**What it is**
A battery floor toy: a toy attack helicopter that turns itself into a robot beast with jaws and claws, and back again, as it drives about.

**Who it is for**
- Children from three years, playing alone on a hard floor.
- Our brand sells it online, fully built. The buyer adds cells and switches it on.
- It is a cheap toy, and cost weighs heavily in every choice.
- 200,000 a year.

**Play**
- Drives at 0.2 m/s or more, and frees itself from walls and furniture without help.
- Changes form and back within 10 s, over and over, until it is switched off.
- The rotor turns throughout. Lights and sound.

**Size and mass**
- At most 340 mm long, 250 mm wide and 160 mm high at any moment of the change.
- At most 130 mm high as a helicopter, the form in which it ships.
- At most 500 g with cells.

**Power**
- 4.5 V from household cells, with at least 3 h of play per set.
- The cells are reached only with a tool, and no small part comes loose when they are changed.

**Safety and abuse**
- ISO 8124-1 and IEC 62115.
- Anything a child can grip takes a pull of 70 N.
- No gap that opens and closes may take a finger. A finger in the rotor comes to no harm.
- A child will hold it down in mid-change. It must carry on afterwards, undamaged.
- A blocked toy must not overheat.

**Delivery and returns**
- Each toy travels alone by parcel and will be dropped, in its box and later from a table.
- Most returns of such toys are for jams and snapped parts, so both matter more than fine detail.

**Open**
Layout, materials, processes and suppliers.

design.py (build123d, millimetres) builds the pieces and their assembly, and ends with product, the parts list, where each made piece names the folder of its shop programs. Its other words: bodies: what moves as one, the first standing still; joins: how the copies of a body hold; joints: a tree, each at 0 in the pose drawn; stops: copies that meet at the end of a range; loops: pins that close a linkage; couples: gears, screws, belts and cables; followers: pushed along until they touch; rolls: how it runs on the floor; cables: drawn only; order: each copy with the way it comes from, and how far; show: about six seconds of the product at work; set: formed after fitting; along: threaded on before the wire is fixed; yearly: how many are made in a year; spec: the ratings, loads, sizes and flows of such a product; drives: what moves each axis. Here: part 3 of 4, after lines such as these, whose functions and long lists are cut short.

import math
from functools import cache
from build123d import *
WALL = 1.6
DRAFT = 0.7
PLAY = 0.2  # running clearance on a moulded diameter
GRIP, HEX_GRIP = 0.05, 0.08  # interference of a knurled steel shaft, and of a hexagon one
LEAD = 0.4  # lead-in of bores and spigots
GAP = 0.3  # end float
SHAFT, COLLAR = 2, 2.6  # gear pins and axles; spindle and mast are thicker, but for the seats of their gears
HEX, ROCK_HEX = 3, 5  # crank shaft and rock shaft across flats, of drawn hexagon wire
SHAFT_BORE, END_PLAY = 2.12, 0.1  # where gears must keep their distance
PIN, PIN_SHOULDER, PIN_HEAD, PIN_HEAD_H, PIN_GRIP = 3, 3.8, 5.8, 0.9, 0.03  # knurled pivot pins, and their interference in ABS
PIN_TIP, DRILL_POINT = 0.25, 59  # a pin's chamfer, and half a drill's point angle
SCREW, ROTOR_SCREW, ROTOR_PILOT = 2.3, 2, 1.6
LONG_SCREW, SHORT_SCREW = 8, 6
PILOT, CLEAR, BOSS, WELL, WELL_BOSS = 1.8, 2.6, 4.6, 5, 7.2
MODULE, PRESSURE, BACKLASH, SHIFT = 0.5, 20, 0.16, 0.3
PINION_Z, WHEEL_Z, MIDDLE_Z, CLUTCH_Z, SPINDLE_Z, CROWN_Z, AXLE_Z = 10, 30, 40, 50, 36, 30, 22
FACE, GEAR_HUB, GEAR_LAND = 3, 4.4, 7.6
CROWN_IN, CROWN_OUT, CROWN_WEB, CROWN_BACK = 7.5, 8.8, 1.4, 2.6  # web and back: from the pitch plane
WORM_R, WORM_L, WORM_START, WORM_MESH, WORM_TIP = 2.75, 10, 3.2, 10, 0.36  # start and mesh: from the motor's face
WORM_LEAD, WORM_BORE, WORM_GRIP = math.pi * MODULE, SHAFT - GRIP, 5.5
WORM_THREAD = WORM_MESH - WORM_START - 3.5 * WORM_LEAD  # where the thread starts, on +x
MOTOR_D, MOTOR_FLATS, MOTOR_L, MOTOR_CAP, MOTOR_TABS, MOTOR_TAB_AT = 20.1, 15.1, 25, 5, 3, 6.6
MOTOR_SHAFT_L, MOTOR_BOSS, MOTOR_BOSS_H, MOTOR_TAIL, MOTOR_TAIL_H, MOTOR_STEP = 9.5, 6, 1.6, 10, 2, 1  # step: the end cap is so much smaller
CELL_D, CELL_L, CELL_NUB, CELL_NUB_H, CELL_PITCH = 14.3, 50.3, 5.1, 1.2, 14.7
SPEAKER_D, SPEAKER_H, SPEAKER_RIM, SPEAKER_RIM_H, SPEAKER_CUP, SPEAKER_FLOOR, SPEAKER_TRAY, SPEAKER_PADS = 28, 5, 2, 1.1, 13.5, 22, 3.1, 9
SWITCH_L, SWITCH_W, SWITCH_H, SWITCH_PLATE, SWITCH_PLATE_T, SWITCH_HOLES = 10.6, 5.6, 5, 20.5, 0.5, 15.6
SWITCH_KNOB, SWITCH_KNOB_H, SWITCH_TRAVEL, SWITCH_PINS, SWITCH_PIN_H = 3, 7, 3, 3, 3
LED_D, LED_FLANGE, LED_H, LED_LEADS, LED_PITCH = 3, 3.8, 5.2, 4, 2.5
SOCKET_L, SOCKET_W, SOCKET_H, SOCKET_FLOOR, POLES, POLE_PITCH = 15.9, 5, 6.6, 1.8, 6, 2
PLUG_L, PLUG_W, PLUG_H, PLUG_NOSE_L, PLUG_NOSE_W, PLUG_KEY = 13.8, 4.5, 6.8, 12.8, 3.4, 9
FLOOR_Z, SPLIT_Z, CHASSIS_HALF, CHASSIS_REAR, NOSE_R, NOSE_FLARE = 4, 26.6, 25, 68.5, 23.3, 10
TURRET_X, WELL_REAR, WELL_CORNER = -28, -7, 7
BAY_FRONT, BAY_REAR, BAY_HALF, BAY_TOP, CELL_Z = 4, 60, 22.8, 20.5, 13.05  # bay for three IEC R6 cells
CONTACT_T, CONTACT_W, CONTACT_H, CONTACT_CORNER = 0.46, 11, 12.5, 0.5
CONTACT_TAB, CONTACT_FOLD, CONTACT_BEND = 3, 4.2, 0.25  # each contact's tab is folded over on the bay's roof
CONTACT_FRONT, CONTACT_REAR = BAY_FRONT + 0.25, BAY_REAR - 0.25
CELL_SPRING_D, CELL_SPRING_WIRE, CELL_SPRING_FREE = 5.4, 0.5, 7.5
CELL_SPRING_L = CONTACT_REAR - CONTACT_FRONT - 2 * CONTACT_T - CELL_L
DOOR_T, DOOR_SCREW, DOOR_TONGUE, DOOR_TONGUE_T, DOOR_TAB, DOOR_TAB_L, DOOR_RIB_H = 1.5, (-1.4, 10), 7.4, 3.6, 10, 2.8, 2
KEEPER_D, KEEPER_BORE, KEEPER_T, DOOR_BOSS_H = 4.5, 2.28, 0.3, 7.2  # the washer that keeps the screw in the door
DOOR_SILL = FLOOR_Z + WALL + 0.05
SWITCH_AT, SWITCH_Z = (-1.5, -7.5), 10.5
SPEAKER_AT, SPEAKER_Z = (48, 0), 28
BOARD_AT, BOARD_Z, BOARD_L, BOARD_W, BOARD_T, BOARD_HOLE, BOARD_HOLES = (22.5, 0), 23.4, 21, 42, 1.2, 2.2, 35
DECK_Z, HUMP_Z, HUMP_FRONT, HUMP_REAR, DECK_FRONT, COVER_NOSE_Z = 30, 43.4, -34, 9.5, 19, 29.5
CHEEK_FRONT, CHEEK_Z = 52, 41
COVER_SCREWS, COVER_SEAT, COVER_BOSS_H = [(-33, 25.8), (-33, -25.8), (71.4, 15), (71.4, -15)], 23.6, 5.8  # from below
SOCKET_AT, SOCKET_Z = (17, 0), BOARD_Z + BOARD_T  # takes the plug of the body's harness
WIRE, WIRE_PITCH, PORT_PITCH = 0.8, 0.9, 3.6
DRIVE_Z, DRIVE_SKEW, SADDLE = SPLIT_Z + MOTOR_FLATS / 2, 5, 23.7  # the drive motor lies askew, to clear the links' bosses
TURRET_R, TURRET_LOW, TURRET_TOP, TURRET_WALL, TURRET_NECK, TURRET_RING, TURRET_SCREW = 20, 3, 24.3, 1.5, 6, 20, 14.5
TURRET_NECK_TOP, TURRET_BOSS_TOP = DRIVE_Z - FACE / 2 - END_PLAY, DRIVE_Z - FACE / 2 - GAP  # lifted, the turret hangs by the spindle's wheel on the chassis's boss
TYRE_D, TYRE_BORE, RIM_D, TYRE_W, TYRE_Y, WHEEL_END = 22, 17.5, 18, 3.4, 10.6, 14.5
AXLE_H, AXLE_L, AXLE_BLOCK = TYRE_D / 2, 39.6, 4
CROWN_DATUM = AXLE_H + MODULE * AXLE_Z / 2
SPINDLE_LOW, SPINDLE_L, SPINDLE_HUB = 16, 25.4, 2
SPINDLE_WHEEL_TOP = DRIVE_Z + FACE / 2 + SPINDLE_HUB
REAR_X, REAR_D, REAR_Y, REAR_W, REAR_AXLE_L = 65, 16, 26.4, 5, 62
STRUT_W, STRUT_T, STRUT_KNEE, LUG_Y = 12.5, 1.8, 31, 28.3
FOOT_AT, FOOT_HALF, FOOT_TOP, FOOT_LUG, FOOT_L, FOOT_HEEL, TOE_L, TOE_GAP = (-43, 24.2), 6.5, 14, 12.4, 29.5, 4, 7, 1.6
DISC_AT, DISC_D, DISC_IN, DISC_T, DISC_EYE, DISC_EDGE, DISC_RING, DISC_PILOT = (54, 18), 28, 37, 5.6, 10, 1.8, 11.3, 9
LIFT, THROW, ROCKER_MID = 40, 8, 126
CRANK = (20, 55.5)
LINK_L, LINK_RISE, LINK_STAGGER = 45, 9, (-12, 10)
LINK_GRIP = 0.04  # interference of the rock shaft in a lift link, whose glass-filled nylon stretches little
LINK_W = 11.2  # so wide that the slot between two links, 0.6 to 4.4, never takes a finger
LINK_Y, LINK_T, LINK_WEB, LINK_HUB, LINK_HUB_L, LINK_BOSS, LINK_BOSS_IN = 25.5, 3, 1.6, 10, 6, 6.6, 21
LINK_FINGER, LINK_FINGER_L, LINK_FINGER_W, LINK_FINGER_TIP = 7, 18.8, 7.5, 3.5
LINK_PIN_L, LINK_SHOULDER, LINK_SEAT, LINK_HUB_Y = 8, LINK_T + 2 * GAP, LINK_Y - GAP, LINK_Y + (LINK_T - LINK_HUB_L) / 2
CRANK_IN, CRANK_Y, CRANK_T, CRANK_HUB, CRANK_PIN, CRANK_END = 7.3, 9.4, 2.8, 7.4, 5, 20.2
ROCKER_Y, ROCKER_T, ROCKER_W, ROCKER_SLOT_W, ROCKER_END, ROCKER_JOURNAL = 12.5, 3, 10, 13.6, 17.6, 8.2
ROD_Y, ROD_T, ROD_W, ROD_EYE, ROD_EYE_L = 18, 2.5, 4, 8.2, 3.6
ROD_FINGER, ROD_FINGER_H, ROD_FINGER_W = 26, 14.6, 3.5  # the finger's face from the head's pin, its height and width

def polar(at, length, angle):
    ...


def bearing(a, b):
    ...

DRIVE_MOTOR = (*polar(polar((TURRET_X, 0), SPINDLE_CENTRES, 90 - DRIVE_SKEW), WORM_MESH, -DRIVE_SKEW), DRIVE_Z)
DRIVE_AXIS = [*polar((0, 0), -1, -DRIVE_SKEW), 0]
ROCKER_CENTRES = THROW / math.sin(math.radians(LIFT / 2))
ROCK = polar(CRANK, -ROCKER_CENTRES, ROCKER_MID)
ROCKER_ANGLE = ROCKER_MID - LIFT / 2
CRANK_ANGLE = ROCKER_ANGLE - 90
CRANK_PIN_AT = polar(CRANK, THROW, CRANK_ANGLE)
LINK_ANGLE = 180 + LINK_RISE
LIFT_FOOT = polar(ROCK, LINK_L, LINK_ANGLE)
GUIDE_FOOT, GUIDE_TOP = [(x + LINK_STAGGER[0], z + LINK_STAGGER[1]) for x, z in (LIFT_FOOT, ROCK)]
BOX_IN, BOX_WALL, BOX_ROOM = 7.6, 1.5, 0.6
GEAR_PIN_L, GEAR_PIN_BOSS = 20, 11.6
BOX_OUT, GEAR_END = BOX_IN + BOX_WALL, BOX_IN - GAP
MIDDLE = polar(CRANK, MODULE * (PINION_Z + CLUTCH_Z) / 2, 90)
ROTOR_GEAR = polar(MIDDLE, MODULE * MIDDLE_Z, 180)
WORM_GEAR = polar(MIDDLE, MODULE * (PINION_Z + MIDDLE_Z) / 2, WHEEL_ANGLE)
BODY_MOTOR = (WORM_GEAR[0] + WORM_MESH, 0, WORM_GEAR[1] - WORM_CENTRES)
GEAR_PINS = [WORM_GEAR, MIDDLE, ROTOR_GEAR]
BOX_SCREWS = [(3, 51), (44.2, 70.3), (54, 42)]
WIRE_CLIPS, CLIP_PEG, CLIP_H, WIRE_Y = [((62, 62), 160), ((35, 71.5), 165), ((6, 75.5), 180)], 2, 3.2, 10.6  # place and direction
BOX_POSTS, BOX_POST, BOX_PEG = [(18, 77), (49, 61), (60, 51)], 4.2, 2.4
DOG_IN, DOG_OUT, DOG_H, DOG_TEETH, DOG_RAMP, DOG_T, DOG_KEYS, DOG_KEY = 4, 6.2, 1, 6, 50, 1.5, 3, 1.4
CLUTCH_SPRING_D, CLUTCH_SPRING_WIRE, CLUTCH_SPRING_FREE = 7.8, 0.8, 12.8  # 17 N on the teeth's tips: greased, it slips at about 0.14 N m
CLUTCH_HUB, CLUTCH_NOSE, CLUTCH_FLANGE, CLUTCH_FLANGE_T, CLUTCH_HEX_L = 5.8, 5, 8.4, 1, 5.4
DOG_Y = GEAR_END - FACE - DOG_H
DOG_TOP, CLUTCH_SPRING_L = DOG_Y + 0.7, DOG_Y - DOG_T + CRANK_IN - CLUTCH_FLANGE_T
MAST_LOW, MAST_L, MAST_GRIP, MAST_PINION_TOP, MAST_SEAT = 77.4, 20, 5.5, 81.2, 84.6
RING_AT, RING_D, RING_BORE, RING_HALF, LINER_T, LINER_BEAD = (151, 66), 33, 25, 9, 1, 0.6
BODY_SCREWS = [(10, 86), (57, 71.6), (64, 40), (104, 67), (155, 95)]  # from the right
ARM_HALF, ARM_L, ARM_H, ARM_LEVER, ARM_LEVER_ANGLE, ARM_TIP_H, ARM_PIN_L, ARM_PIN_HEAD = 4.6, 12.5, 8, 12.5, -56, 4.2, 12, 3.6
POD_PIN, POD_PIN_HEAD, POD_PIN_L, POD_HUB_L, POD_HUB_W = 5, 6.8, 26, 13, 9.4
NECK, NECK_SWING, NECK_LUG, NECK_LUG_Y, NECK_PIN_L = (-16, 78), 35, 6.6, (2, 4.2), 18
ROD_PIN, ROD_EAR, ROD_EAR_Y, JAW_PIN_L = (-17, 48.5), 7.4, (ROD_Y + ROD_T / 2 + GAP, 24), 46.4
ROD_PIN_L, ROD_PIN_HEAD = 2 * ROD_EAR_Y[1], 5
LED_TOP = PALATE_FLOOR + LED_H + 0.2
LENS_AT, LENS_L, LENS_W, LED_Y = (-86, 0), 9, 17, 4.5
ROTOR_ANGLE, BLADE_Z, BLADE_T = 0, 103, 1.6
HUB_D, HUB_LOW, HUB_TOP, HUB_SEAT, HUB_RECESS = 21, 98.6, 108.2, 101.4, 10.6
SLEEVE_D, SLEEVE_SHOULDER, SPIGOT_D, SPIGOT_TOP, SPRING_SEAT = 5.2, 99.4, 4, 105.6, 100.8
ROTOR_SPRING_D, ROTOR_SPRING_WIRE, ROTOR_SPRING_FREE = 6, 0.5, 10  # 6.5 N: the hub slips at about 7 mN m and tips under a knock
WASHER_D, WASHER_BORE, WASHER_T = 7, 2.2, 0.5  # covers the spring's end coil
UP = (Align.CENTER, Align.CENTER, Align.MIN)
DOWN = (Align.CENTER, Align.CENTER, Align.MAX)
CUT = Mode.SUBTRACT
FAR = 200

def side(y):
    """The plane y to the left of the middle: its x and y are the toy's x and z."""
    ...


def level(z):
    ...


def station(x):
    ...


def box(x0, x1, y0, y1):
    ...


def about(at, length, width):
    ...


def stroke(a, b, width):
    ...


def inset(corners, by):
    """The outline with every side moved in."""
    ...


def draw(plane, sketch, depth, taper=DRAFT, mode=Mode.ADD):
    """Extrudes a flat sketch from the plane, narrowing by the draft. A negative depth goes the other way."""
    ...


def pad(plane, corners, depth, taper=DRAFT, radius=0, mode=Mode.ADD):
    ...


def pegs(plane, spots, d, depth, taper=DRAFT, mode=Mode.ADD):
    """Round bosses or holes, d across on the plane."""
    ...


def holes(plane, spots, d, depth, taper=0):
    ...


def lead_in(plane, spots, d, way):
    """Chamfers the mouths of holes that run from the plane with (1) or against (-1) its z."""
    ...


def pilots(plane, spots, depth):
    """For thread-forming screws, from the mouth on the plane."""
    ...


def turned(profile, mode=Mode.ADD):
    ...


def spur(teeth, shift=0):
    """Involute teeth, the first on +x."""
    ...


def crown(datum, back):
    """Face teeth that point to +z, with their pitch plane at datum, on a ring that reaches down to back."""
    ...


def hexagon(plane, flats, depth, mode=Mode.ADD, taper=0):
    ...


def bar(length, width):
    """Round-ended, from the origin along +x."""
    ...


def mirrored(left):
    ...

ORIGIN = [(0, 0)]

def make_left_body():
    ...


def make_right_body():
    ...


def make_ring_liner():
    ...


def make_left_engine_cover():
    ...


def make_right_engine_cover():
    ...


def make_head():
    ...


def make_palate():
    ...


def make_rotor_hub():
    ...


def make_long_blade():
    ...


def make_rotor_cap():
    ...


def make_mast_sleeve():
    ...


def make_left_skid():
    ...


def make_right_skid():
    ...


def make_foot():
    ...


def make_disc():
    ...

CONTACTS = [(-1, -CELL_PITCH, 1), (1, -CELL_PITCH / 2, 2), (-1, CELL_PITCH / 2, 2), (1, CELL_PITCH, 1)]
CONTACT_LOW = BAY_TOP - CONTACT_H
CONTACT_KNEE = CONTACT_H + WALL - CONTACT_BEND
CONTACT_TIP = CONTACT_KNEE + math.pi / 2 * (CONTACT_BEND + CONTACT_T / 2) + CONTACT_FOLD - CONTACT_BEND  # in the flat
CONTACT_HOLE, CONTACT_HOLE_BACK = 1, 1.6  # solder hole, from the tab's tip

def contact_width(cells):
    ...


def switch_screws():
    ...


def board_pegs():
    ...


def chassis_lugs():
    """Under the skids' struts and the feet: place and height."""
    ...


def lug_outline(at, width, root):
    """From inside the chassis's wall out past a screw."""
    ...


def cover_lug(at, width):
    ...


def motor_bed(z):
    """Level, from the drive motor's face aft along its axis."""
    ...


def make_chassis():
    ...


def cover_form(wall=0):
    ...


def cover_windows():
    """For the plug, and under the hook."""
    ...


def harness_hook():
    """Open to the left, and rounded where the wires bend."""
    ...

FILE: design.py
def make_chassis_cover():
    with BuildPart() as room:
        add(cover_form(WALL))
        for x, z in (LIFT_FOOT, GUIDE_FOOT):  # the links' pins are pressed into these
            for way in (1, -1):
                pad(level(SPLIT_Z - 1), box(x - LINK_BOSS / 2 + 0.2, x + LINK_BOSS / 2 - 0.2, way * LINK_BOSS_IN, way * FAR), HUMP_Z, -0.55, mode=CUT)
    with BuildPart() as cover:
        add(cover_form())
        for at in COVER_SCREWS:
            draw(level(SPLIT_Z), cover_lug(at, BOSS + 0.3), DECK_Z - SPLIT_Z - 0.2)
        pegs(level(SPLIT_Z), COVER_SCREWS, BOSS + 0.2, COVER_BOSS_H)
        for x, z in (LIFT_FOOT, GUIDE_FOOT):
            pad(level(SPLIT_Z), about((x, 0), LINK_BOSS, 2 * LINK_SEAT + 0.1), z + LINK_BOSS / 2 - SPLIT_Z, 0.55)
        add(room.part, mode=CUT)
        for way in (1, -1):  # cheeks beside the body
            pad(level(DECK_Z), box(CHEEK_FRONT, CHASSIS_REAR - 2.6, way * (CHASSIS_HALF - 2.1), way * (CHASSIS_HALF - 0.45)), CHEEK_Z - DECK_Z)
        pilots(level(SPLIT_Z), COVER_SCREWS, COVER_BOSS_H)
        pegs(level(HUMP_Z - WALL), [(TURRET_X, 0)], 5, SPINDLE_WHEEL_TOP + GAP - HUMP_Z + WALL)
        holes(level(SPINDLE_WHEEL_TOP + GAP), [(TURRET_X, 0)], SHAFT + PLAY, HUMP_Z - WALL - SPINDLE_WHEEL_TOP - GAP, 0.5)
        lead_in(level(SPINDLE_WHEEL_TOP + GAP), [(TURRET_X, 0)], SHAFT + PLAY, 1)
        for x, width, high in ((-WALL / 2 - 0.2, 4, MOTOR_BOSS), (SADDLE, 8, MOTOR_FLATS - MOTOR_STEP)):  # two ribs press the motor into its forks
            pad(motor_bed(HUMP_Z - WALL), about((x, 0), WALL - 0.2, width), DRIVE_Z + high / 2 - 0.04 - HUMP_Z + WALL)
        pegs(level(DECK_Z - WALL), board_pegs(), 4.6, BOARD_Z + BOARD_T - DECK_Z + WALL)  # hold the board down
        holes(level(BOARD_Z + BOARD_T), board_pegs(), BOARD_HOLE, 3)
        pegs(level(DECK_Z - WALL), [SPEAKER_AT], SPEAKER_D - 0.2, SPEAKER_Z - DECK_Z + WALL, 0)
        holes(level(DECK_Z - WALL), [SPEAKER_AT], SPEAKER_D - 2 * SPEAKER_RIM, -1)
        holes(level(DECK_Z), [SPEAKER_AT, *[polar(SPEAKER_AT, r, k * 360 / count) for r, count in ((4.6, 6), (9.2, 12)) for k in range(count)]], 3, -WALL)
        add(cover_windows(), mode=CUT)
        add(harness_hook())
        for way in (1, -1):
            holes(side(way * (LINK_SEAT + 1)), [LIFT_FOOT, GUIDE_FOOT], PIN, -way * 6)
    return cover.part

def make_battery_door():
    with BuildPart() as door:
        pad(level(FLOOR_Z), box(BAY_FRONT + 0.35, BAY_REAR - 0.7, -BAY_HALF + 0.25, BAY_HALF - 0.25), DOOR_T, 0, 1)
        pad(level(FLOOR_Z), box(DOOR_SCREW[0] - DOOR_TONGUE / 2, BAY_FRONT + 1, DOOR_SCREW[1] - DOOR_TONGUE / 2, DOOR_SCREW[1] + DOOR_TONGUE / 2), DOOR_TONGUE_T)
        for way in (1, -1):  # ribs between the cells
            pad(level(FLOOR_Z + DOOR_T), box(BAY_FRONT + 0.6, BAY_REAR - 4, way * CELL_PITCH / 2 - 0.6, way * CELL_PITCH / 2 + 0.6), DOOR_RIB_H)
        pad(level(FLOOR_Z), box(BAY_REAR - 1, BAY_REAR + 0.9, -DOOR_TAB / 2, DOOR_TAB / 2), DOOR_T, 0)
        pad(level(FLOOR_Z + DOOR_T), box(BAY_REAR - 0.5, BAY_REAR + 0.9, -DOOR_TAB / 2, DOOR_TAB / 2), 0.5, 0)
        pad(level(DOOR_SILL), box(BAY_REAR - 0.5, BAY_REAR + DOOR_TAB_L, -DOOR_TAB / 2, DOOR_TAB / 2), 1.2, 0)
        holes(level(FLOOR_Z), [DOOR_SCREW], CLEAR, DOOR_TONGUE_T)
        holes(level(FLOOR_Z), [DOOR_SCREW], WELL, DOOR_TONGUE_T - WALL)
    return door.part


def contact_outline(cells, tip):
    """In the flat, from its lower edge to the tip of its tab."""
    half, tab = contact_width(cells) / 2, CONTACT_TAB / 2
    return [(-half, 0), (half, 0), (half, CONTACT_H), (tab, CONTACT_H), (tab, tip), (-tab, tip), (-tab, CONTACT_H), (-half, CONTACT_H)]


def contact_blank(cells):
    """As it is pushed up through the bay's roof; an end contact has a solder hole."""
    with BuildPart() as blank:
        pad(Plane.XY, contact_outline(cells, CONTACT_TIP), CONTACT_T, 0, CONTACT_CORNER)
        if cells == 1:
            holes(Plane.XY, [(0, CONTACT_TIP - CONTACT_HOLE_BACK)], CONTACT_HOLE, CONTACT_T)
    return blank.part


def folded_contact(cells):
    """Its tab is folded away from the cells."""
    flat, bend, leg = contact_blank(cells), Axis((0, CONTACT_KNEE, -CONTACT_BEND), (-1, 0, 0)), CONTACT_TIP - CONTACT_FOLD + CONTACT_BEND
    with BuildPart() as tip:
        add(flat)
        split(bisect_by=side(-leg), keep=Keep.BOTTOM)
    with BuildPart() as contact:
        add(flat)
        split(bisect_by=side(-CONTACT_KNEE))
        revolve(contact.faces().sort_by(Axis.Y)[-1], bend, 90)
        add(tip.part.translate((0, CONTACT_KNEE - leg, 0)).rotate(bend, 90))
    return contact.part


def make_bridge_contact():
    return folded_contact(2)


def make_end_contact():
    return folded_contact(1)


def coil(d, wire, length):
    with BuildPart() as spring:
        Cylinder(d / 2, length, align=UP)
        Cylinder(d / 2 - wire, length, align=UP, mode=CUT)
    return spring.part


def make_cell_spring():
    return coil(CELL_SPRING_D, CELL_SPRING_WIRE, CELL_SPRING_L)


def make_board():
    with BuildPart() as board:
        pad(Plane.XY, about((0, 0), BOARD_L, BOARD_W), BOARD_T, 0)
        holes(Plane.XY, [(0, way * BOARD_HOLES / 2) for way in (1, -1)], BOARD_HOLE, BOARD_T)
    return board.part


# ---- Turret and wheels
TURRET_SCREWS = [(TURRET_SCREW, 0), (-TURRET_SCREW, 0)]
CROWN_TOP = TURRET_TOP - TURRET_WALL - END_PLAY


def axle_blocks(floor):
    """Half bearings for the axle, from the wheels' hubs out to the wall."""
    for way in (1, -1):
        pad(level(AXLE_H), box(-AXLE_BLOCK / 2, AXLE_BLOCK / 2, way * (WHEEL_END + GAP), way * (TURRET_R - TURRET_WALL + 0.4)), floor - AXLE_H, -0.55)


def make_turret_top():
    with BuildPart() as top:
        pegs(level(AXLE_H), ORIGIN, 2 * TURRET_R, TURRET_TOP - AXLE_H)
        holes(level(AXLE_H), ORIGIN, 2 * (TURRET_R - TURRET_WALL), TURRET_TOP - TURRET_WALL - AXLE_H, DRAFT)
        pegs(level(TURRET_TOP), ORIGIN, TURRET_RING, SPLIT_Z - WALL - TURRET_TOP - 0.05, 0)  # the chassis rests on this ring
        holes(level(TURRET_TOP), ORIGIN, TURRET_RING - 2 * WALL, 1)
        pegs(level(TURRET_TOP), ORIGIN, TURRET_NECK, TURRET_NECK_TOP - TURRET_TOP, 0.5)
        chamfer(top.edges().sort_by(Axis.Z)[-1], LEAD)
        axle_blocks(TURRET_TOP - TURRET_WALL)
        pegs(level(TURRET_TOP - TURRET_WALL), TURRET_SCREWS, BOSS + 0.3, AXLE_H - TURRET_TOP + TURRET_WALL)
        pilots(level(AXLE_H), TURRET_SCREWS, TURRET_TOP - TURRET_WALL - AXLE_H)
        holes(level(TURRET_TOP - TURRET_WALL), ORIGIN, COLLAR + PLAY + 0.1, TURRET_NECK_TOP - TURRET_TOP + TURRET_WALL, 0.5)
        holes(side(-FAR), [(0, AXLE_H)], SHAFT + PLAY, 2 * FAR)
    return top.part


def make_turret_base():
    with BuildPart() as room:
        pegs(level(AXLE_H), ORIGIN, 2 * (TURRET_R - TURRET_WALL), TURRET_LOW + TURRET_WALL - AXLE_H)
        for x, y in TURRET_SCREWS:
            draw(level(AXLE_H), lug_outline((x, y), WELL_BOSS + 0.4, (2 * x, y)), TURRET_LOW - AXLE_H, -DRAFT, CUT)
    with BuildPart() as base:
        pegs(level(AXLE_H), ORIGIN, 2 * TURRET_R, TURRET_LOW - AXLE_H)
        add(room.part, mode=CUT)
        axle_blocks(TURRET_LOW + TURRET_WALL)
        holes(level(AXLE_H - WALL), TURRET_SCREWS, WELL, TURRET_LOW - AXLE_H, -DRAFT)
        holes(level(AXLE_H), TURRET_SCREWS, CLEAR, -WALL)
        for way in (1, -1):  # the tyres come through here
            pad(level(TURRET_LOW), box(-9.8, 9.8, way * (TYRE_Y - 1.6), way * (TYRE_Y + TYRE_W + 0.7)), TURRET_WALL, 0, mode=CUT)
        holes(side(-FAR), [(0, AXLE_H)], SHAFT + PLAY, 2 * FAR)
    return base.part


def make_drive_wheel():
    hub, rim = GEAR_HUB / 2, RIM_D / 2
    with BuildPart() as wheel:
        turned([(0, -1), (rim + 0.8, -1), (rim + 0.8, 0), (rim, 0), (rim - 0.04, TYRE_W), (rim - 1.2, TYRE_W), (rim - 1.3, 0.3), (hub + 0.1, 0.3), (hub, WHEEL_END - TYRE_Y), (0, WHEEL_END - TYRE_Y)])
        holes(level(-1), ORIGIN, SHAFT - GRIP, WHEEL_END)
        lead_in(level(-1), ORIGIN, SHAFT - GRIP, 1)
    return wheel.part


def make_tyre():
    with BuildPart() as tyre:
        Cylinder(TYRE_D / 2, TYRE_W, align=UP)
        fillet(tyre.edges().filter_by(GeomType.CIRCLE).sort_by(Axis.Z)[-1], 0.8)
        Cylinder(TYRE_BORE / 2, TYRE_W, align=UP, mode=CUT)
    return tyre.part


def make_support_wheel():
    hub, rim, end = GEAR_HUB / 2, REAR_D / 2, CHASSIS_HALF + GAP - REAR_Y
    with BuildPart() as wheel:
        turned([(0, end), (hub, end), (hub + 0.1, REAR_W - 1.4), (rim - 1.4, REAR_W - 1.4), (rim - 1.3, 0), (rim, 0), (rim - 0.06, REAR_W - 0.6), (rim - 0.6, REAR_W), (0, REAR_W)])
        holes(level(end), ORIGIN, SHAFT - GRIP, 2 * REAR_W)
    return wheel.part


def rod_of_wire(length, d=SHAFT):
    with BuildPart() as rod:
        Cylinder(d / 2, length, align=UP)
        chamfer(rod.edges().filter_by(GeomType.CIRCLE), 0.2)
    return rod.part


def make_drive_axle():
    return rod_of_wire(AXLE_L)


def make_rear_axle():
    return rod_of_wire(REAR_AXLE_L)


def spindle_profile():
    """Crown and wheel are pressed up to its collar, in which the turret has its end play."""
    r, collar, low, high = SHAFT / 2, COLLAR / 2, CROWN_TOP - SPINDLE_LOW, DRIVE_Z - FACE / 2 - SPINDLE_LOW
    return [(0, 0), (r - 0.2, 0), (r, 0.2), (r, low), (collar, low), (collar, high), (r, high), (r, SPINDLE_L - 0.2), (r - 0.2, SPINDLE_L), (0, SPINDLE_L)]


def make_spindle():
    with BuildPart() as spindle:
        turned(spindle_profile())
    return spindle.part


def make_neck_pin():
    return rod_of_wire(NECK_PIN_L, PIN)


def make_jaw_pin():
    return rod_of_wire(JAW_PIN_L)


def mast_profile():
    """Its pinion is pressed up to the step."""
    r, collar, step = SHAFT / 2, COLLAR / 2, MAST_PINION_TOP - MAST_LOW
    return [(0, 0), (r - 0.2, 0), (r, 0.2), (r, step), (collar, step), (collar, MAST_L - 0.2), (collar - 0.2, MAST_L), (0, MAST_L)]


def make_mast():
    with BuildPart() as mast:
        turned(mast_profile())
    return mast.part


# ---- Gears: in the body gearbox their z runs to the left from the toy's middle
def worm_bore(past=0):
    """Tight on the motor's shaft, and wider from just short of its end."""
    with BuildPart() as bore:
        pegs(Plane.XY, ORIGIN, WORM_BORE, WORM_GRIP, 0)
        pegs(level(WORM_GRIP), ORIGIN, SHAFT + PLAY, WORM_L - WORM_GRIP + past, -DRAFT)
    return bore.part


def make_worm():
    tip, root = WORM_R + 0.8 * MODULE, WORM_R - 1.25 * MODULE
    foot = WORM_TIP / 2 + (tip - root + 0.1) * math.tan(math.radians(PRESSURE))
    with BuildSketch(Plane.XZ) as thread:
        Polygon((root - 0.1, -foot), (tip, -WORM_TIP / 2), (tip, WORM_TIP / 2), (root - 0.1, foot), align=None)
    turn = Solid.sweep(thread.sketch.face(), Wire([Edge.make_helix(WORM_LEAD, WORM_LEAD, WORM_R)]), is_frenet=True)
    with BuildPart() as worm:
        Cylinder(root, WORM_L, align=UP)
        with Locations(*[(0, 0, WORM_THREAD + k * WORM_LEAD) for k in range(5)]):
            add(turn)
        add(worm_bore(), mode=CUT)
    return worm.part


def make_spindle_wheel():
    with BuildPart() as wheel:
        draw(level(-FACE / 2), spur(SPINDLE_Z), FACE, 0)
        pegs(level(FACE / 2), ORIGIN, GEAR_HUB + 0.4, SPINDLE_HUB)
        holes(level(-FAR), ORIGIN, SHAFT - GRIP, 2 * FAR)
        chamfer(wheel.edges().filter_by(GeomType.CIRCLE).group_by(Axis.Z)[0].sort_by(SortBy.RADIUS)[0], 0.15)
    return wheel.part


def make_turret_crown():
    """Teeth up, pitch plane on z = 0."""
    with BuildPart() as gear:
        crown(0, -CROWN_WEB)
        pegs(level(-CROWN_WEB), ORIGIN, 2 * CROWN_OUT + 0.4, CROWN_WEB - CROWN_BACK, 0)
        pegs(level(-CROWN_WEB), ORIGIN, GEAR_HUB, CROWN_WEB + CROWN_DATUM - SPINDLE_LOW)
        pegs(level(-CROWN_BACK), ORIGIN, GEAR_HUB + 0.4, CROWN_DATUM - CROWN_TOP + CROWN_BACK)
        holes(level(-FAR), ORIGIN, SHAFT - GRIP, 2 * FAR)
    return gear.part


def make_axle_pinion():
    with BuildPart() as pinion:
        draw(Plane.XY, spur(AXLE_Z), 2.4, 0)
        pegs(level(2.4), ORIGIN, GEAR_HUB + 0.4, 3.5)
        holes(Plane.XY, ORIGIN, SHAFT - GRIP, FAR)
    return pinion.part


def make_mast_pinion():
    with BuildPart() as pinion:
        draw(Plane.XY, spur(PINION_Z, SHIFT), MAST_PINION_TOP - MAST_LOW, 0)
        holes(Plane.XY, ORIGIN, SHAFT - GRIP, FAR)
    return pinion.part


def gear_bore(way):
    """Straight under the teeth at that end, with draft beyond."""
    holes(level(way * GEAR_END), ORIGIN, SHAFT_BORE, -way * GEAR_LAND)
    holes(level(way * (GEAR_END - GEAR_LAND)), ORIGIN, SHAFT_BORE, -way * GEAR_LAND, -0.6)


def make_worm_gear():
    with BuildPart() as gear:
        draw(level(-FACE / 2), spur(WHEEL_Z), FACE, 0)
        draw(level(-FACE / 2), spur(PINION_Z, SHIFT), FACE / 2 - GEAR_END, 0)
        pegs(level(FACE / 2), ORIGIN, GEAR_HUB + 0.1, GEAR_END - FACE / 2)
        gear_bore(-1)
    return gear.part


def make_middle_gear():
    with BuildPart() as gear:
        draw(level(-GEAR_END), spur(MIDDLE_Z, -SHIFT), FACE, 0)
        pegs(level(FACE - GEAR_END), ORIGIN, 6.5, 2 * (GEAR_END - FACE) - 1)
        draw(level(GEAR_END), spur(PINION_Z, SHIFT), -FACE - 1, 0)
        gear_bore(1)
    return gear.part


def make_rotor_gear():
    with BuildPart() as gear:
        draw(level(-GEAR_END), spur(MIDDLE_Z, SHIFT), FACE, 0)
        crown(-MODULE * (PINION_Z / 2 + SHIFT), FACE - GEAR_END)
        pegs(level(FACE - GEAR_END), ORIGIN, GEAR_HUB + 0.3, 2 * GEAR_END - FACE)
        gear_bore(-1)
    return gear.part


def dog_teeth(z, way, turn):
    """Sloping teeth on a ring: they ride over their mates when the torque is too high."""
    sections, run = [], DOG_H / 2 * math.tan(math.radians(DOG_RAMP))
    for r in (DOG_IN, DOG_OUT):
        half = math.pi * r / DOG_TEETH / 2 - 0.1
        sections.append(Wire.make_polygon([(r * 0.96, s * (half + flank), z + way * h) for s, flank, h in ((-1, run, -0.05), (1, run, -0.05), (1, -run, DOG_H - 0.05), (-1, -run, DOG_H - 0.05))]))
    with PolarLocations(0, DOG_TEETH, turn):
        add(Solid.make_loft(sections, ruled=True))


def make_clutch_gear():
    with BuildPart() as gear:
        draw(level(GEAR_END), spur(CLUTCH_Z, -SHIFT), -FACE, 0)
        dog_teeth(GEAR_END - FACE, -1, 0)
        holes(Plane.XY, ORIGIN, CLUTCH_NOSE + 0.1, GEAR_END)  # it runs on the hub's nose, between its shoulder and the left crank
    return gear.part


def dog_keys(low, high, start, width):
    """Radial keys that face the flats of the crank shaft."""
    with BuildPart() as keys:
        with PolarLocations(0, DOG_KEYS, 30):
            with Locations((start, 0, low)):
                Box(CLUTCH_HUB / 2 + 0.4 - start, width, high - low, align=(Align.MIN, Align.CENTER, Align.MIN))
    return keys.part


def make_clutch_dog():
    """Its keys slide in the hub's slots, far enough from the axis for the ramps to let go."""
    with BuildPart() as dog:
        pegs(level(DOG_Y), ORIGIN, 2 * DOG_OUT + 0.4, -DOG_T, 0)
        pegs(level(DOG_Y), ORIGIN, 2 * DOG_IN - 0.6, DOG_TOP - DOG_Y, 0)
        dog_teeth(DOG_Y, 1, 180 / DOG_TEETH)
        holes(Plane.XY, ORIGIN, CLUTCH_HUB + PLAY, GEAR_END)
        add(dog_keys(DOG_Y - DOG_T, DOG_TOP, HEX / 2 + GAP, DOG_KEY))
    return dog.part


def make_clutch_hub():
    """Pressed on the hexagon until its nose meets the left crank. The slots run out through the nose, with a lead-in for the dog's keys."""
    seat, shoulder = CLUTCH_FLANGE_T - CRANK_IN, GEAR_END - FACE - END_PLAY
    with BuildPart() as hub:
        pegs(level(seat), ORIGIN, CLUTCH_FLANGE, -CLUTCH_FLANGE_T, 0)
        pegs(level(seat), ORIGIN, CLUTCH_HUB + 0.15, shoulder - seat, 0.5)
        pegs(level(shoulder), ORIGIN, CLUTCH_NOSE, CRANK_IN - shoulder, 0.5)
        hexagon(level(-CRANK_IN), HEX - HEX_GRIP, CLUTCH_HEX_L, CUT)
        hexagon(level(CLUTCH_HEX_L - CRANK_IN), HEX - HEX_GRIP, 2 * CRANK_IN, CUT, -0.6)
        add(dog_keys(DOG_Y - DOG_T - DOG_H - GAP, CRANK_IN, HEX / 2 - GAP, DOG_KEY + PLAY), mode=CUT)
        for k in range(DOG_KEYS):
            pad(level(CRANK_IN).rotated((0, 0, 30 + k * 360 / DOG_KEYS)), about((CLUTCH_HUB / 2, 0), CLUTCH_HUB - 1, DOG_KEY + PLAY + 2 * LEAD), -1, 25, mode=CUT)
    return hub.part


def make_rotor_spring():
    return coil(ROTOR_SPRING_D, ROTOR_SPRING_WIRE, SPIGOT_TOP - SPRING_SEAT)


def make_clutch_spring():
    return coil(CLUTCH_SPRING_D, CLUTCH_SPRING_WIRE, CLUTCH_SPRING_L)


# ---- Body gearbox and linkage
def housing_radius(teeth, shift):
    return MODULE * (teeth / 2 + 1 + shift) + BOX_ROOM + BOX_WALL


def gearbox_form(wall=0):
    """The left half; with a wall, the room in it."""
    past, (mx, _, mz) = float(wall > 0), BODY_MOTOR
    with BuildPart() as form:
        for at, teeth, shift in ((CRANK, CLUTCH_Z, -SHIFT), (MIDDLE, MIDDLE_Z, -SHIFT), (ROTOR_GEAR, MIDDLE_Z, SHIFT), (WORM_GEAR, WHEEL_Z, 0)):
            pegs(side(-past), [at], 2 * (housing_radius(teeth, shift) - wall), BOX_OUT - wall + past)
        for at, width in ((CRANK, 14), (MIDDLE, 12)):
            pad(side(-past), inset(stroke(at, ROTOR_GEAR, width), wall - BOX_WALL), BOX_OUT - wall + past)
        pad(side(-past), inset(about((mx + MOTOR_L / 2, mz), MOTOR_L + 0.25, MOTOR_D + 0.25), wall - BOX_WALL), BOX_OUT - wall + past, 0.6)
        pad(side(-past), inset(box(CRANK[0], mx - BOX_WALL, mz - 5, mz + 8), wall - BOX_WALL), BOX_OUT - wall + past)
        pad(side(-past), inset(box(-3.9, 3.9, MIDDLE[1], MAST_PINION_TOP + GAP), wall - BOX_WALL), BOX_OUT - wall + past)
    return form.part


@cache
def gearbox_notches():
    """Half seats in the rim for the mast, the motor's boss and its terminals."""
    mx, _, mz = BODY_MOTOR
    with BuildPart() as notches:
        pegs(level(MAST_PINION_TOP), ORIGIN, SHAFT_BORE + COLLAR - SHAFT, 5, 0)
        pad(side(-1), about((mx - 1, mz), 4, 2 * WORM_R + 1.8), 4.6, 1)
        pad(side(-1), about((mx + MOTOR_L + 1, mz), 4, 2 * MOTOR_TAB_AT + 3), MOTOR_TAIL / 2 + 1.3, 1)
    return notches.part


def gearbox_half(bosses):
    with BuildPart() as half:
        add(gearbox_form())
        pad(side(0), box(-3, 3, MAST_PINION_TOP + 1, MAST_SEAT), 3)
        for at, root in zip(BOX_SCREWS, (CRANK, (WORM_GEAR[0] + 8, BODY_MOTOR[2] + 8), (BOX_SCREWS[2][0], BODY_MOTOR[2]))):
            draw(side(0), lug_outline(at, BOSS + 0.4, polar(at, 3.5, bearing(at, root))), BOX_IN if bosses else WALL)
        pegs(side(BOX_OUT), GEAR_PINS, BOSS, GEAR_PIN_BOSS - BOX_OUT)
        add(gearbox_form(BOX_WALL), mode=CUT)
        add(gearbox_notches(), mode=CUT)
        if bosses:
            pegs(side(BOX_OUT), [polar(at, (WIRE + WIRE_PITCH + CLIP_PEG) / 2, way + turn) for at, way in WIRE_CLIPS for turn in (90, -90)], CLIP_PEG, CLIP_H)
        else:  # the crown's thrust face
            pegs(side(BOX_IN), [ROTOR_GEAR], GEAR_HUB, GEAR_END + END_PLAY - BOX_IN, 0)
        holes(side(GEAR_END), GEAR_PINS, SHAFT + 0.05, GEAR_PIN_L / 2 + PLAY - GEAR_END)
        lead_in(side(BOX_IN), [WORM_GEAR, MIDDLE], SHAFT + 0.05, 1)
        lead_in(side(BOX_IN if bosses else GEAR_END + END_PLAY), [ROTOR_GEAR], SHAFT + 0.05, 1)
        holes(side(BOX_IN), [CRANK], CRANK_HUB + PLAY, BOX_WALL)
        holes(side(BOX_IN), BOX_POSTS, BOX_PEG + 0.1, BOX_WALL)
        if bosses:
            pilots(side(0), BOX_SCREWS, BOX_IN)
        else:
            holes(side(0), BOX_SCREWS, CLEAR, WALL)
    return half.part


def make_left_gearbox():
    return gearbox_half(True)


def make_right_gearbox():
    return mirrored(gearbox_half(False))


def hexagon_shaft(flats, length):
    with BuildPart() as shaft:
        hexagon(level(-length / 2), flats, length)
    return shaft.part


def hexagon_lead_in(plane, flats, way):
    hexagon(plane, flats + 2 * LEAD, way * (LEAD + 0.1), CUT, 45)


# Each shaft is as long as the hubs on it, which are pressed up against each other until the outer ones are flush
CRANK_SHAFT_L, ROCK_SHAFT_L = 2 * (CRANK_Y + CRANK_T), 2 * (LINK_HUB_Y + LINK_HUB_L)


def make_crank_shaft():
    return hexagon_shaft(HEX, CRANK_SHAFT_L)


def make_rock_shaft():
    return hexagon_shaft(ROCK_HEX, ROCK_SHAFT_L)


def make_crank():
    with BuildPart() as crank:
        draw(level(CRANK_Y), bar(THROW, CRANK_HUB + 0.4), CRANK_T, 0)
        pegs(level(CRANK_Y), ORIGIN, CRANK_HUB, CRANK_IN - CRANK_Y, 0)
        pegs(level(CRANK_Y + CRANK_T), [(THROW, 0)], CRANK_PIN, CRANK_END - CRANK_Y - CRANK_T, 0.5)
        chamfer(crank.edges().sort_by(Axis.Z)[-1], LEAD)
        hexagon(level(CRANK_IN), HEX - HEX_GRIP, CRANK_END, CUT)
        hexagon_lead_in(level(CRANK_IN), HEX - HEX_GRIP, 1)
    return crank.part


def make_rocker():
    """Its hub runs from the toy's middle, where it meets the other, out to the lift link."""
    slot, run = level(ROCKER_Y).shift_origin((ROCKER_CENTRES - THROW - GAP, 0, ROCKER_Y)), 2 * (THROW + GAP)
    with BuildPart() as rocker:
        draw(level(ROCKER_Y), bar(ROCKER_CENTRES, ROCKER_W), ROCKER_T, 0)
        draw(slot, bar(run, ROCKER_SLOT_W), ROCKER_T, 0)
        pegs(level(ROCKER_Y), ORIGIN, ROCKER_JOURNAL + 0.2, -ROCKER_Y, 0.6)
        pegs(level(ROCKER_Y + ROCKER_T), ORIGIN, ROCKER_W - 0.4, ROCKER_END - ROCKER_Y - ROCKER_T, 1)
        pegs(level(ROCKER_END), ORIGIN, ROCKER_JOURNAL, LINK_HUB_Y - ROCKER_END, 0.6)  # turns in the body's hanger
        chamfer(rocker.edges().sort_by(Axis.Z)[-1], LEAD)
        draw(slot, bar(run, CRANK_PIN + PLAY), ROCKER_T, 0, CUT)
        hexagon(level(ROCKER_Y), ROCK_HEX - HEX_GRIP, ROCKER_T, CUT)
        hexagon(level(ROCKER_Y + ROCKER_T), ROCK_HEX - HEX_GRIP, LINK_HUB_Y, CUT, -0.6)
        hexagon(level(ROCKER_Y), ROCK_HEX - HEX_GRIP, -ROCKER_Y, CUT, -0.6)
    return rocker.part


ROD_L = math.dist(ROD_PIN, CRANK_PIN_AT)


def make_neck_rod():
    """From the head's pin along +x to the crank pin; its finger tips the arm."""
    with BuildPart() as rod:
        draw(level(-ROD_T / 2), bar(ROD_L, ROD_W), ROD_T, 0)
        pegs(level(-ROD_T / 2), ORIGIN, NECK_LUG, ROD_T, 0)
        pad(level(-ROD_T / 2), [(ROD_FINGER - 1, 0), (ROD_FINGER + ROD_FINGER_W + 2, 0), (ROD_FINGER + ROD_FINGER_W, ROD_FINGER_H), (ROD_FINGER, ROD_FINGER_H)], ROD_T, 0, 1)
        for way in (1, -1):
            pegs(Plane.XY, [(ROD_L, 0)], ROD_EYE, way * ROD_EYE_L / 2, 16)  # its rims clear the body's wall
            holes(level(way * ROD_EYE_L / 2), [(ROD_L, 0)], CRANK_PIN + PLAY, -way * ROD_EYE_L / 2, 0.5)
        holes(level(-ROD_T / 2), ORIGIN, PIN + PLAY, ROD_T)
    return rod.part


def link_bar():
    """From the origin along +x, with a sunk web on each side."""
    draw(level(-LINK_T / 2), bar(LINK_L, LINK_W), LINK_T, 0)
    for way in (1, -1):
        pad(level(way * LINK_T / 2), about((LINK_L / 2 + 1, 0), LINK_L - LINK_W - 1, LINK_W - 2 * WALL), way * (LINK_WEB - LINK_T) / 2, 3, 2, CUT)


def make_lift_link():
    """From the rock shaft along +x to its foot; its finger presses the pod's lug."""
    up, socket = 90 - LINK_ANGLE - LIFT, Plane.XY.rotated((0, 0, ROCKER_ANGLE - LINK_ANGLE))  # the finger stands upright when the body is up
    finger = [(0, -LINK_W / 2 + 0.2), (LINK_FINGER + LINK_FINGER_W, 5), (LINK_FINGER + LINK_FINGER_TIP, LINK_FINGER_L), (LINK_FINGER, LINK_FINGER_L), (LINK_FINGER, 8), (0, LINK_W / 2 - 0.2)]
    with BuildPart() as link:
        link_bar()
        pad(level(-LINK_T / 2).rotated((0, 0, up - 90)), finger, LINK_T, 0, 1.2)
        holes(level(-LINK_T / 2), [(LINK_L, 0)], PIN_SHOULDER + PLAY, LINK_T)
        for way in (1, -1):
            pegs(level(way * LINK_T / 2), ORIGIN, LINK_HUB, way * (LINK_HUB_L - LINK_T) / 2)
        hexagon(socket.offset(-LINK_HUB_L / 2), ROCK_HEX - LINK_GRIP, LINK_HUB_L, CUT)
        for way in (1, -1):
            hexagon_lead_in(socket.offset(way * LINK_HUB_L / 2), ROCK_HEX - LINK_GRIP, -way)
    return link.part


def make_guide_link():
    with BuildPart() as link:
        link_bar()
        holes(level(-LINK_T / 2), [(0, 0), (LINK_L, 0)], PIN_SHOULDER + PLAY, LINK_T)
    return link.part


def pin_profile(d, length, head, shoulder=0):
    """Its head bears on z = 0. A shoulder of that length stops it on its boss."""
    r = (d + PIN_GRIP) / 2
    shank = [(r, -shoulder), (PIN_SHOULDER / 2, -shoulder), (PIN_SHOULDER / 2, 0)] if shoulder else [(r, 0)]
    return [(0, -length), (r - PIN_TIP, -length), (r, LEAD - length), *shank, (head / 2, 0), (head / 2, PIN_HEAD_H - 0.3), (head / 2 - 0.3, PIN_HEAD_H), (0, PIN_HEAD_H)]


def headed_pin(*sizes):
    with BuildPart() as pin:
        turned(pin_profile(*sizes))
    return pin.part


def make_link_pin():
    return headed_pin(PIN, LINK_PIN_L, PIN_HEAD, LINK_SHOULDER)


def make_pod_pin():
    return headed_pin(POD_PIN, POD_PIN_L, POD_PIN_HEAD)


def make_arm_pin():
    return headed_pin(SHAFT, ARM_PIN_L, ARM_PIN_HEAD)


def make_rod_pin():
    return headed_pin(PIN, ROD_PIN_L, ROD_PIN_HEAD)


# ---- Bought parts
def screw(length, d=SCREW):
    head, high = 1.9 * d / 2, 0.83 * d
    with BuildPart() as part:
        turned([(0, -length), (0.1 * d, -length), (d / 2, 0.8 * d - length), (d / 2, 0), (head, 0), (head, 0.58 * high), (0.65 * d, high), (0, high)])
        for sizes in ((d, 0.6), (0.6, d)):  # cross recess
            pad(level(high), about((0, 0), *sizes), -d / 2, 0, mode=CUT)
    return part.part


def make_long_screw():
    return screw(LONG_SCREW)


def make_short_screw():
    return screw(SHORT_SCREW)


def make_rotor_screw():
    return screw(LONG_SCREW, ROTOR_SCREW)


def make_gear_pin():
    return rod_of_wire(GEAR_PIN_L)


def washer(d, bore, thickness):
    return coil(d, (d - bore) / 2, thickness)


def make_door_washer():
    return washer(KEEPER_D, KEEPER_BORE, KEEPER_T)


def make_hub_washer():
    return washer(WASHER_D, WASHER_BORE, WASHER_T)


def make_motor():
    with BuildPart() as motor:
        for under, top, length in ((0, 0, MOTOR_L - MOTOR_CAP), (1, MOTOR_CAP - MOTOR_L, MOTOR_CAP)):  # can and end cap
            with BuildSketch(level(top)):
                Circle((MOTOR_D - under) / 2)
                Rectangle(MOTOR_D, MOTOR_FLATS - under, mode=Mode.INTERSECT)
            extrude(amount=-length)
        fillet(motor.faces().sort_by(Axis.Z)[-1].edges(), 0.9)
        Cylinder(MOTOR_BOSS / 2, MOTOR_BOSS_H, align=UP)
        Cylinder(SHAFT / 2 + 0.02, 2 * MOTOR_BOSS_H + 2, mode=CUT)
        with Locations((0, 0, -MOTOR_L)):
            Cylinder(MOTOR_TAIL / 2, MOTOR_TAIL_H, align=DOWN)
            with GridLocations(2 * MOTOR_TAB_AT, 0, 2, 1):
                Box(0.4, 2, MOTOR_TABS, align=DOWN)
    return motor.part


def make_motor_shaft():
    with BuildPart() as shaft:
        with Locations((0, 0, MOTOR_SHAFT_L)):
            Cylinder(SHAFT / 2, MOTOR_SHAFT_L + MOTOR_BOSS_H + 0.9, align=DOWN)
        chamfer(shaft.edges().group_by(Axis.Z)[-1], 0.2)
    return shaft.part


def make_cell():
    r, top = CELL_D / 2, CELL_L - CELL_NUB_H
    with BuildPart() as cell:
        turned([(0, 0), (r - 0.4, 0), (r, 0.5), (r, top - 0.5), (r - 0.4, top), (CELL_NUB / 2, top), (CELL_NUB / 2, CELL_L), (0, CELL_L)])
    return cell.part


def make_speaker():
    r = SPEAKER_D / 2
    with BuildPart() as speaker:
        turned([(0, -SPEAKER_H), (SPEAKER_CUP / 2, -SPEAKER_H), (SPEAKER_CUP / 2, -SPEAKER_TRAY), (SPEAKER_FLOOR / 2 + 0.4, -SPEAKER_TRAY), (r - SPEAKER_RIM - 0.3, -SPEAKER_RIM_H), (r, -SPEAKER_RIM_H),
                (r, 0), (r - SPEAKER_RIM, 0), (r - SPEAKER_RIM, -0.4), (4.8, -1.8), (0, -0.6)])
        with Locations((-SPEAKER_PADS, 0, -SPEAKER_TRAY)):
            Box(3.6, 5, 0.8, align=DOWN)  # solder pads
    return speaker.part


def make_switch():
    """Its plate on z = 0, the knob pointing down and sliding along y."""
    with BuildPart() as switch:
        Box(SWITCH_W, SWITCH_PLATE, SWITCH_PLATE_T, align=UP)
        Box(SWITCH_W, SWITCH_L, SWITCH_H, align=UP)
        Box(SWITCH_KNOB + 0.2, SWITCH_KNOB + SWITCH_TRAVEL + 0.1, 2, align=UP, mode=CUT)
        holes(Plane.XY, [(0, way * SWITCH_HOLES / 2) for way in (1, -1)], CLEAR, SWITCH_PLATE_T)
        with Locations((0, 0, SWITCH_H)):
            with GridLocations(0, SWITCH_PINS, 1, 3):
                Box(1.6, 0.4, SWITCH_PIN_H, align=UP)
    return switch.part


def make_switch_knob():
    with BuildPart() as knob:
        with Locations((0, 0, 1.95)):
            Box(SWITCH_KNOB, SWITCH_KNOB, SWITCH_KNOB_H + 2.5, align=DOWN)
    return knob.part


def make_led():
    with BuildPart() as led:
        Cylinder(LED_FLANGE / 2, 1, align=UP)
        Cylinder(LED_D / 2, LED_H, align=UP)
        fillet(led.edges().sort_by(Axis.Z)[-1], LED_D / 2 - 0.05)
        with GridLocations(LED_PITCH, 0, 2, 1):
            Box(0.5, 0.5, LED_LEADS, align=DOWN)
    return led.part

def make_socket():
    """JST PH, upright, with its solder tails to +x."""
    with BuildPart() as socket:
        Box(SOCKET_W, SOCKET_L, SOCKET_H, align=UP)
        pad(level(SOCKET_FLOOR), about((0, 0), PLUG_NOSE_W - 0.02, PLUG_NOSE_L - 0.02), SOCKET_H, 0, mode=CUT)
        pad(level(SOCKET_FLOOR + 1), box(-SOCKET_W, 0, -PLUG_KEY / 2 - 0.1, PLUG_KEY / 2 + 0.1), SOCKET_H, 0, mode=CUT)  # takes the plug's key
        with Locations((SOCKET_W / 2 + 1, 0)):
            with GridLocations(0, POLE_PITCH, 1, POLES):
                Box(2, 0.5, 0.3, align=UP)
    return socket.part


def make_plug():
    with BuildPart() as plug:
        Box(PLUG_NOSE_W, PLUG_NOSE_L, PLUG_H, align=UP)
        pad(level(PLUG_H), about((0, 0), PLUG_W, PLUG_L), -1.2, 0)
        pad(level(PLUG_H), box(-PLUG_W / 2, 0, -PLUG_KEY / 2, PLUG_KEY / 2), 1.4 - PLUG_H, 0)
    return plug.part


# ---- Places
def on(plane, at=(0, 0), angle=0):
    return plane.location * Pos(*at) * Rot(0, 0, angle)


def flank(way, y, at, angle=0):
    """On the left (1) or right (-1), y from the middle, with z outward."""
    return on(side(way * y), at, angle) * Rot(90 - 90 * way, 0, 0)


def hinged(way, at, cant, out=0):
    """Along a canted pivot pin, with z outward."""
    return Pos(at[0], way * at[1], at[2]) * Rot(way * (90 + cant), 0, 0) * Pos(0, 0, out)


def meshed(at, teeth, phase, mate_at, mate_teeth):
    """How a gear's mate is turned, so that a gap faces a tooth."""
    line = bearing(at, mate_at)
    return line + 180 + 180 / mate_teeth - (phase - line) * teeth / mate_teeth


SIDES, OVER = (1, -1), Rot(180, 0, 0)
MIDDLE_ANGLE = meshed(CRANK, CLUTCH_Z, CRANK_ANGLE, MIDDLE, PINION_Z)
WORM_GEAR_ANGLE = meshed(MIDDLE, MIDDLE_Z, MIDDLE_ANGLE, WORM_GEAR, PINION_Z)
ROTOR_GEAR_ANGLE = meshed(MIDDLE, MIDDLE_Z, MIDDLE_ANGLE, ROTOR_GEAR, MIDDLE_Z)
MAST_ANGLE = 90 + 180 / PINION_Z + (ROTOR_GEAR_ANGLE - 90) * CROWN_Z / PINION_Z
DRIVE_MOTOR_PLACE = Plane(DRIVE_MOTOR, x_dir=-motor_bed(0).y_dir, z_dir=DRIVE_AXIS).location
BODY_MOTOR_PLACE = Plane(BODY_MOTOR, x_dir=(0, 0, 1), z_dir=(-1, 0, 0)).location
AXLE_AT, REAR_AT = (TURRET_X, AXLE_H), (REAR_X, REAR_D / 2)
ROD_ANGLE = bearing(ROD_PIN, CRANK_PIN_AT)
CELL_ENDS = (CONTACT_FRONT + CONTACT_T, CONTACT_REAR - CONTACT_T)
CELLS = [on(station(CELL_ENDS[k == 0]), (k * CELL_PITCH, CELL_Z)) * Rot(180 * (k == 0), 0, 0) for k in (-1, 0, 1)]  # from the contact at each plus pole
CONTACT_PLACES = [on(station(CONTACT_FRONT if end < 0 else CONTACT_REAR), (y, CONTACT_LOW)) * Rot(0, 180 * (end > 0), 0) for end, y, _ in CONTACTS]
LINK_PINS = [flank(way, LINK_Y + LINK_T + GAP, at) for way in SIDES for at in (LIFT_FOOT, GUIDE_FOOT, GUIDE_TOP)]
LED_PLACES = [Pos(LENS_AT[0], y, LED_TOP) * OVER for y in (-LED_Y, LED_Y)]
LUG_SCREWS = [Pos(*at, z + (STRUT_T if z > FOOT_LUG else WALL)) for at, z in chassis_lugs()]

if __name__ == "__main__":
    long_screw, short_screw, gear_pin, link_pin = make_long_screw(), make_short_screw(), make_gear_pin(), make_link_pin()
    motor, motor_shaft, worm, cell, cell_spring, led = make_motor(), make_motor_shaft(), make_worm(), make_cell(), make_cell_spring(), make_led()
    end_contact, bridge_contact, foot, disc = make_end_contact(), make_bridge_contact(), make_foot(), make_disc()
    drive_wheel, tyre, support_wheel, long_blade = make_drive_wheel(), make_tyre(), make_support_wheel(), make_long_blade()
    crank, rocker, neck_rod, lift_link, guide_link = make_crank(), make_rocker(), make_neck_rod(), make_lift_link(), make_guide_link()
    arm_pin, pod_pin = make_arm_pin(), make_pod_pin()
    assembly = Compound(children=[
        Location() * make_chassis(),  # Chassis-1
        Location() * make_chassis_cover(),  # Chassis cover-1
        *[Pos(*at, COVER_SEAT) * OVER * long_screw for at in COVER_SCREWS],  # Cover screw
        Location() * make_battery_door(),  # Battery door-1
        Pos(*DOOR_SCREW, FLOOR_Z + DOOR_TONGUE_T - WALL) * OVER * long_screw,  # Door screw-1
        Pos(*DOOR_SCREW, FLOOR_Z + DOOR_TONGUE_T) * make_door_washer(),  # Door washer-1
        *[place * end_contact for place in CONTACT_PLACES[::3]],  # End contact
        *[place * bridge_contact for place in CONTACT_PLACES[1:3]],  # Bridge contact
        *[place * Pos(0, 0, CELL_L) * cell_spring for place in CELLS],  # Cell spring
        *[place * Pos(0, 0, CELL_L) * OVER * cell for place in CELLS],  # Cell
        Pos(*SWITCH_AT, SWITCH_Z) * make_switch(),  # Switch-1
        Pos(SWITCH_AT[0], SWITCH_AT[1] - SWITCH_TRAVEL / 2, SWITCH_Z) * make_switch_knob(),  # Switch knob-1
        *[Pos(*at, SWITCH_Z + SWITCH_PLATE_T) * short_screw for at in switch_screws()],  # Switch screw
        Pos(*BOARD_AT, BOARD_Z) * make_board(),  # Board-1
        Pos(*SOCKET_AT, SOCKET_Z) * make_socket(),  # Socket-1
        Pos(*SOCKET_AT, SOCKET_Z + SOCKET_FLOOR) * make_plug(),  # Plug-1
        Pos(*SPEAKER_AT, SPEAKER_Z) * make_speaker(),  # Speaker-1
        DRIVE_MOTOR_PLACE * motor,  # Motor-1
        DRIVE_MOTOR_PLACE * motor_shaft,  # Motor shaft-1
        DRIVE_MOTOR_PLACE * Pos(0, 0, WORM_START) * worm,  # Worm-1
        Pos(TURRET_X, 0, SPINDLE_LOW) * make_spindle(),  # Spindle-1
        Pos(TURRET_X, 0, DRIVE_Z) * Rot(0, 0, 90 - DRIVE_SKEW) * make_spindle_wheel(),  # Spindle wheel-1
        Pos(TURRET_X, 0, CROWN_DATUM) * OVER * make_turret_crown(),  # Turret crown-1
        Pos(TURRET_X, 0, 0) * make_turret_top(),  # Turret top-1
        Pos(TURRET_X, 0, 0) * make_turret_base(),  # Turret base-1
        *[Pos(TURRET_X + x, y, AXLE_H - WALL) * OVER * long_screw for x, y in TURRET_SCREWS],  # Turret screw
        on(side(-AXLE_L / 2), AXLE_AT) * make_drive_axle(),  # Drive axle-1
        on(side(1 - TYRE_Y), AXLE_AT, 90) * make_axle_pinion(),  # Axle pinion-1
        *[flank(way, TYRE_Y, AXLE_AT) * drive_wheel for way in SIDES],  # Drive wheel
        *[flank(way, TYRE_Y, AXLE_AT) * tyre for way in SIDES],  # Tyre
        on(side(-REAR_AXLE_L / 2), REAR_AT) * make_rear_axle(),  # Rear axle-1
        *[flank(way, REAR_Y, REAR_AT) * support_wheel for way in SIDES],  # Support wheel
        Location() * make_left_skid(),  # Left skid-1
        Location() * make_right_skid(),  # Right skid-1
        *[place * long_screw for place in LUG_SCREWS[:4]],  # Skid screw
        *[Pos(FOOT_AT[0], way * FOOT_AT[1], 0) * foot for way in SIDES],  # Foot
        *[place * long_screw for place in LUG_SCREWS[4:]],  # Foot screw
        *[flank(way, DISC_IN, DISC_AT) * disc for way in SIDES],  # Disc
        *[flank(way, DISC_IN + WALL, DISC_AT) * long_screw for way in SIDES],  # Disc screw
        *[on(side(way * (LINK_Y + LINK_T / 2)), ROCK, LINK_ANGLE) * lift_link for way in SIDES],  # Lift link
        *[on(side(way * (LINK_Y + LINK_T / 2)), GUIDE_TOP, LINK_ANGLE) * guide_link for way in SIDES],  # Guide link
        *[place * link_pin for place in LINK_PINS],  # Link pin
        on(side(0), ROCK, ROCKER_ANGLE) * make_rock_shaft(),  # Rock shaft-1
        *[flank(way, 0, ROCK, ROCKER_ANGLE) * rocker for way in SIDES],  # Rocker
        Location() * make_left_body(),  # Left body-1
        Location() * make_right_body(),  # Right body-1
        *[flank(-1, WALL + 1, at) * long_screw for at in BODY_SCREWS],  # Body screw
        on(side(0), RING_AT) * make_ring_liner(),  # Ring liner-1
        Location() * make_left_engine_cover(),  # Left engine cover-1
        Location() * make_right_engine_cover(),  # Right engine cover-1
        Location() * make_left_gearbox(),  # Left gearbox-1
        Location() * make_right_gearbox(),  # Right gearbox-1
        *[flank(-1, WALL, at) * long_screw for at in BOX_SCREWS],  # Gearbox screw
        *[on(side(-GEAR_PIN_L / 2), at) * gear_pin for at in GEAR_PINS],  # Gear pin
        BODY_MOTOR_PLACE * motor,  # Motor-2
        BODY_MOTOR_PLACE * motor_shaft,  # Motor shaft-2
        BODY_MOTOR_PLACE * Pos(0, 0, WORM_START) * Rot(0, 0, (WORM_GEAR_ANGLE + 90) * WHEEL_Z) * worm,  # Worm-2
        on(side(0), WORM_GEAR, WORM_GEAR_ANGLE) * make_worm_gear(),  # Worm gear-1
        on(side(0), MIDDLE, MIDDLE_ANGLE) * make_middle_gear(),  # Middle gear-1
        on(side(0), ROTOR_GEAR, ROTOR_GEAR_ANGLE) * make_rotor_gear(),  # Rotor gear-1
        on(side(0), CRANK, CRANK_ANGLE) * make_clutch_gear(),  # Clutch gear-1
        on(side(0), CRANK, CRANK_ANGLE) * make_clutch_dog(),  # Clutch dog-1
        on(side(CLUTCH_FLANGE_T - CRANK_IN), CRANK) * make_clutch_spring(),  # Clutch spring-1
        on(side(0), CRANK, CRANK_ANGLE) * make_clutch_hub(),  # Clutch hub-1
        on(side(0), CRANK, CRANK_ANGLE) * make_crank_shaft(),  # Crank shaft-1
        *[flank(way, 0, CRANK, CRANK_ANGLE) * crank for way in SIDES],  # Crank
        *[on(side(way * ROD_Y), ROD_PIN, ROD_ANGLE) * neck_rod for way in SIDES],  # Neck rod
        Pos(0, 0, MAST_LOW) * make_mast(),  # Mast-1
        Pos(0, 0, MAST_LOW) * Rot(0, 0, MAST_ANGLE) * make_mast_pinion(),  # Mast pinion-1
        Location() * make_mast_sleeve(),  # Mast sleeve-1
        Rot(0, 0, ROTOR_ANGLE) * make_rotor_hub(),  # Rotor hub-1
        *[Pos(0, 0, BLADE_Z) * Rot(0, 0, ROTOR_ANGLE - 90 * way) * long_blade for way in SIDES],  # Long blade
        Pos(0, 0, SPRING_SEAT) * make_rotor_spring(),  # Rotor spring-1
        Pos(0, 0, SPIGOT_TOP) * make_hub_washer(),  # Hub washer-1
        Pos(0, 0, SPIGOT_TOP + WASHER_T) * make_rotor_screw(),  # Rotor screw-1
        Pos(0, 0, HUB_TOP) * Rot(0, 0, ROTOR_ANGLE) * make_rotor_cap(),  # Rotor cap-1
        Location() * make_head(),  # Head-1
        Location() * make_palate(),  # Palate-1
